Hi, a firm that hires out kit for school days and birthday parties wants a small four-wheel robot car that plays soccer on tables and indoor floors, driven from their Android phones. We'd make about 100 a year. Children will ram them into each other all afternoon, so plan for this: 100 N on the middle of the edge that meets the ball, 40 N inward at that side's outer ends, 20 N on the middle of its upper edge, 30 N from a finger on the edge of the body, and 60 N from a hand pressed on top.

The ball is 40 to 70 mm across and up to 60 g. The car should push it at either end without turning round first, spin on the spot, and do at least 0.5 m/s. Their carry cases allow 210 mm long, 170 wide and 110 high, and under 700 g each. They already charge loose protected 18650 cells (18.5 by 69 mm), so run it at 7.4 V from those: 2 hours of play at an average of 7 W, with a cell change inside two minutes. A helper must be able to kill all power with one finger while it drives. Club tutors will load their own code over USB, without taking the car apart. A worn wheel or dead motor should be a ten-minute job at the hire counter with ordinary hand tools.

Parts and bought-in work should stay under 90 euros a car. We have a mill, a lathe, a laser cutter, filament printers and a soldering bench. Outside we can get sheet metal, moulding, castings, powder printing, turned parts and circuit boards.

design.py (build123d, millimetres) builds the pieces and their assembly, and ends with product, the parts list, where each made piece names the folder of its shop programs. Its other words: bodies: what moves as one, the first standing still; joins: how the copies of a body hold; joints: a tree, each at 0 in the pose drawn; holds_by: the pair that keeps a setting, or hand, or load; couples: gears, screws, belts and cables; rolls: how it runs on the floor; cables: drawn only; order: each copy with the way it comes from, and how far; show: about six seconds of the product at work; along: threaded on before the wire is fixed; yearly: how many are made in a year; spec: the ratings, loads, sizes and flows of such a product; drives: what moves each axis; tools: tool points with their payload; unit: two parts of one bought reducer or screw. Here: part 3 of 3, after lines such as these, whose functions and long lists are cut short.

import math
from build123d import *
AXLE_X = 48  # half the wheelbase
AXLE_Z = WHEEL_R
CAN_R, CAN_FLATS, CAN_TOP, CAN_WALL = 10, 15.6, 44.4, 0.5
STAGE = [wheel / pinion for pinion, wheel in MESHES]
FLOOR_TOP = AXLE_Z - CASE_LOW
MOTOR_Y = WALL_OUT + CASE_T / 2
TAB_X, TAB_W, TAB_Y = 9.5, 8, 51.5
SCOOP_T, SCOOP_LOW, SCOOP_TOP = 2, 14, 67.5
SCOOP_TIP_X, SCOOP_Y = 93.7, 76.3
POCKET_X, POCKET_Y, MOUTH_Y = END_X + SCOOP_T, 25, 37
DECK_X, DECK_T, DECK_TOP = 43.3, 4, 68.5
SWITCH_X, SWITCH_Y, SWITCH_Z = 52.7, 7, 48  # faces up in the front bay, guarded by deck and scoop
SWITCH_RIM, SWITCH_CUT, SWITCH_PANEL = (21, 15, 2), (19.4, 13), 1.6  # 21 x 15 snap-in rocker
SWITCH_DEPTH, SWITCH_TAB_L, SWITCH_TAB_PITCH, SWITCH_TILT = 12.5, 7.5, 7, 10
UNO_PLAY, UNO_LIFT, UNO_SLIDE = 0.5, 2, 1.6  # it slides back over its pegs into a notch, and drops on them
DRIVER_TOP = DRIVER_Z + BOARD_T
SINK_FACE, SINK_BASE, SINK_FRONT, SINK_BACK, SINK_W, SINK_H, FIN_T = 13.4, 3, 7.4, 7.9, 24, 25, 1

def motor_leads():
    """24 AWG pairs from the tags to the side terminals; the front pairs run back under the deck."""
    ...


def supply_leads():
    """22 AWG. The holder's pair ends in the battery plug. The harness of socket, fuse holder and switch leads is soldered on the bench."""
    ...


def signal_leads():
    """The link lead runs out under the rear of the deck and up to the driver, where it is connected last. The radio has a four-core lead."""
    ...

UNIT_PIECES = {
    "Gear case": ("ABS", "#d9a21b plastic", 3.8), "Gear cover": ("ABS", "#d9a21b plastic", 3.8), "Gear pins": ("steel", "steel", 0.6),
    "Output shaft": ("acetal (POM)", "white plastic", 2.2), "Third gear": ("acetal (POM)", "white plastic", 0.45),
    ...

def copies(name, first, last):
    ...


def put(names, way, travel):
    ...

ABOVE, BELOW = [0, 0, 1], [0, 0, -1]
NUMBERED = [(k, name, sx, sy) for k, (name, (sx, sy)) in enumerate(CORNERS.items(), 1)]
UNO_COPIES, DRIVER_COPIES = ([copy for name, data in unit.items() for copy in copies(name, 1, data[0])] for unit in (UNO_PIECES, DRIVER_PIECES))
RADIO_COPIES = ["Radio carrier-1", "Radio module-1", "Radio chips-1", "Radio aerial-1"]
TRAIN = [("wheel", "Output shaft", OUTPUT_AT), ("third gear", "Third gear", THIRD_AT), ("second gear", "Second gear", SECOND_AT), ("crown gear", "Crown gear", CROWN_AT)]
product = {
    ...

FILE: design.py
    "joints": [
        *[{"name": f"{name} {gear}", "type": "hinge", "on": "frame", "moves": f"{name} {gear}", "at": [sx * AXLE_X + x, sy * MOTOR_Y, AXLE_Z + z], "axis": [0, 1, 0]}
          for _, name, sx, sy in NUMBERED for gear, _, (x, z) in TRAIN],
        *[{"name": f"{name} rotor", "type": "hinge", "on": "frame", "moves": f"{name} rotor", "at": [sx * AXLE_X, sy * MOTOR_Y, AXLE_Z + CAN_TOP], "axis": [0, 0, 1]}
          for _, name, sx, sy in NUMBERED],
        {"name": "main switch", "type": "hinge", "on": "frame", "moves": "rocker", "at": [SWITCH_X, SWITCH_Y, SWITCH_Z + SWITCH_RIM[2] / 2], "axis": [1, 0, 0],
         "range": [0, 2 * SWITCH_TILT], "holds_by": ["Switch rocker-1", "Switch housing-1"]},
    ],
    "couples": [
        *[{"follows": f"{name} {fast[0]}", "drive": f"{name} {slow[0]}", "ratio": -ratio, "between": [f"{fast[1]}-{k}", f"{slow[1]}-{k}"], "unit": True}
          for k, name, _, _ in NUMBERED for slow, fast, ratio in zip(TRAIN, TRAIN[1:], STAGE[::-1])],
        *[{"follows": f"{name} rotor", "drive": f"{name} crown gear", "ratio": -STAGE[0], "between": [f"Motor pinion-{k}", f"Crown gear-{k}"], "unit": True}
          for k, name, _, _ in NUMBERED],
    ],
    "drives": [{"joint": f"{name} wheel", "by": [f"Motor can-{k}", f"Motor rotor-{k}"], "rated": 0.02, "peak": 0.055, "speed": 1170, "brake": False} for k, name, _, _ in NUMBERED],
    "rolls": {"along": [1, 0, 0], "wheels": [[f"{name} wheel", f"Tyre-{k}"] for k, name, _, _ in NUMBERED]},
    # The ball, 60 g at most, is pushed along the floor, not carried
    "tools": [{"on": f"Scoop-{k}", "at": [sx * SCOOP_TIP_X, 0, SCOOP_LOW + SCOOP_T], "payload_kg": 0.06} for k, sx in ((1, 1), (2, -1))],
    # Rails
    #   7.4 V, 3 A with all motors stalled (3.5 A on full cells): two protected cells, XT30 plug, 5 A fuse, main switch (the stop: it cuts everything), driver J3
    #   5 V, 40 mA: the driver's 78M05, for the bridge's logic
    #   7.1 V, 90 mA: from driver J3 by the link lead, through the link board's 0.5 A resettable fuse and diode to the Uno's VIN
    #   5 V, 90 mA: the Uno's regulator, for its microcontrollers and the radio
    #   The cells are charged outside the robot; the diode keeps USB from feeding them or the motors
    #   The Uno's barrel jack is no supply of this robot: it stands unused behind a leg of the deck
    # Loads and inputs
    #   left motors, in parallel, 1.5 A stalled: bridge A, driver J1; pins 6 (PWM) and 7 (direction) by the link lead
    #   right motors, in parallel, 1.5 A stalled: bridge B, driver J2; pins 5 (PWM) and 4 (direction) by the link lead
    #   two wires share a twin ferrule in six of the driver's seven screw clamps
    #   radio: link board J5, pins A0 and A1, by its four-core lead; the bridges brake by shorting the motors; there are no encoders
    #   The firmware ramps a full reversal over 0.4 s, which keeps a bridge under 2 A, and stops the motors 0.5 s after the last command.
    #   It halves the duty after 10 s of unbroken full drive, which only a push can last; the L298N's own cut-out stands behind that
    #   USB, for loading firmware: a B plug up to 13.5 wide passes the deck's leg; one angled upward, which goes out with every car, is still to be tested as the robot stands; a straight one needs the front scoop off
    "cables": motor_leads() + supply_leads() + signal_leads(),
    "order": [
        {"put": ["Chassis-1"]},
        put(copies("Long insert", 1, 2), [1, 0, 0], 10),
        put(copies("Long insert", 3, 4), [-1, 0, 0], 10),
        put(copies("Long insert", 5, 6) + copies("Short insert", 5, 6), BELOW, 30),
        put(copies("Long insert", 7, 8), ABOVE, 25),
        # The harness is laid in from above, and its switch leads are drawn up through the shelf
        put(["Fuse holder-1", "Battery socket-1"], ABOVE, 40),
        # The holder's plug goes through the hatch first, its leads follow through the notches, and it is plugged in from above
        put(["Cell holder-1", *copies("Plus contact", 1, 2), *copies("Minus contact", 1, 2), "Series strap-1"], BELOW, 30),
        put("Pull ribbon-1", BELOW, 30),
        put(copies("Washer", 1, 2), BELOW, 30),
        put(copies("Short screw", 3, 4), BELOW, 30),
        put("Battery plug-1", ABOVE, 8),
        put("Radio tape-1", ABOVE, 45),
        {"put": RADIO_COPIES, "path": [[0, 0, 5], [0, 5, 0], [0, 0, 40]]},
        put("Motor nut-3", [-1, 0, 0], 15),
        {"put": UNO_COPIES, "path": [[0, 0, UNO_LIFT], [UNO_SLIDE, 0, 0], [0, 0, 25]]},
        put(copies("Short screw", 1, 2), ABOVE, 25),
        {"group": "link", "steps": [{"put": ["Link board-1"]}, put(["Link socket-1", "Radio socket-1"], ABOVE, 10),
                                    *[put([f"Shield header pins-{k}", f"Shield header-{k}"], BELOW, 10) for k in (1, 2, 3)], put("Link plug-1", [-1, 0, 0], 10)]},
        put("@link", ABOVE, 20),
        put("Radio plug-1", [1, 0, 0], 10),
        {"group": "deck", "steps": [{"put": ["Deck-1"]}, put(["Short insert-1", "Short insert-3"], [0, -1, 0], 10), put(["Short insert-2", "Short insert-4"], [0, 1, 0], 10),
                                    put(copies("Long insert", 9, 12), ABOVE, 10), put(DRIVER_COPIES, ABOVE, 15),
                                    put(copies("Driver screw", 1, 4), ABOVE, 35)]},
        put("@deck", ABOVE, 25),
        put("Logic plug-1", ABOVE, 8),
        *[step for k, name, _, sy in NUMBERED for step in (
            {"group": f"{name} drive", "steps": [{"put": [f"{piece}-{k}" for piece in UNIT_PIECES] + [f"Motor brush-{k + 4}"]}, put(f"Noise capacitor-{k}", [0, -1, 0], 15)]},
            put(f"@{name} drive", [0, sy, 0], 40),
            put(copies("Motor screw", 2 * k - 1, 2 * k), [0, sy, 0], 40))],
        *[{"put": [f"Motor nut-{k}"], "path": [[0, -4 * sy, 0], [0, 0, 50]]} for k, _, _, sy in NUMBERED if k != 3],
        # The leads' sleeves are pushed on the switch's tabs before it snaps in
        put(["Switch housing-1", "Switch rocker-1"], ABOVE, 35),
        put("Fuse-1", ABOVE, 30),
        *[step for k, sx in ((1, 1), (2, -1)) for step in (put(f"Scoop-{k}", [sx, 0, 0], 15), put(copies("Body screw", 2 * k - 1, 2 * k), [sx, 0, 0], 40))],
        *[put([f"Rim-{k}", f"Tyre-{k}"], [0, sy, 0], 35) for k, _, _, sy in NUMBERED],
        put(copies("Cell", 1, 2), BELOW, 30),
        put("Battery door-1", BELOW, 12),
        put(copies("Body screw", 5, 6), BELOW, 12),
    ],
    "show": [
        {"move": {"main switch": 2 * SWITCH_TILT}, "seconds": 0.4},
        {"move": {"roll": 160}, "seconds": 1.6},
        {"move": {"roll": 90}, "seconds": 0.8},
        {"move": {"roll": 330}, "seconds": 0.8},
        {"move": {"roll": 0}, "seconds": 2.4},
    ],
    "spec": {"size": [2 * SCOOP_TIP_X, 2 * SCOOP_Y, DRIVER_TOP + SINK_H], "grams": 600, "volts": 7.4, "watts": 7, "run_hours": 2,
             # Knocks on the lip, a wing and the scoop's top edge, a finger on a floor tab, and a hand on the deck
             "loads": [{"on": "Scoop-1", "newtons": 100, "way": [-1, 0, 0], "at": [SCOOP_TIP_X, 0, SCOOP_LOW + SCOOP_T / 2]},
                       {"on": "Scoop-1", "newtons": 40, "way": [-1, 0, 0], "at": [SCOOP_TIP_X, SCOOP_Y - SCOOP_T / 2, AXLE_Z]},
                       {"on": "Scoop-2", "newtons": 20, "way": [1, 0, 0], "at": [-POCKET_X, 0, SCOOP_TOP]},
                       {"on": "Chassis-1", "newtons": 30, "at": [TAB_X, TAB_Y, FLOOR_TOP]},
                       {"on": "Deck-1", "newtons": 60, "at": [0, 0, DECK_TOP]}]},
}
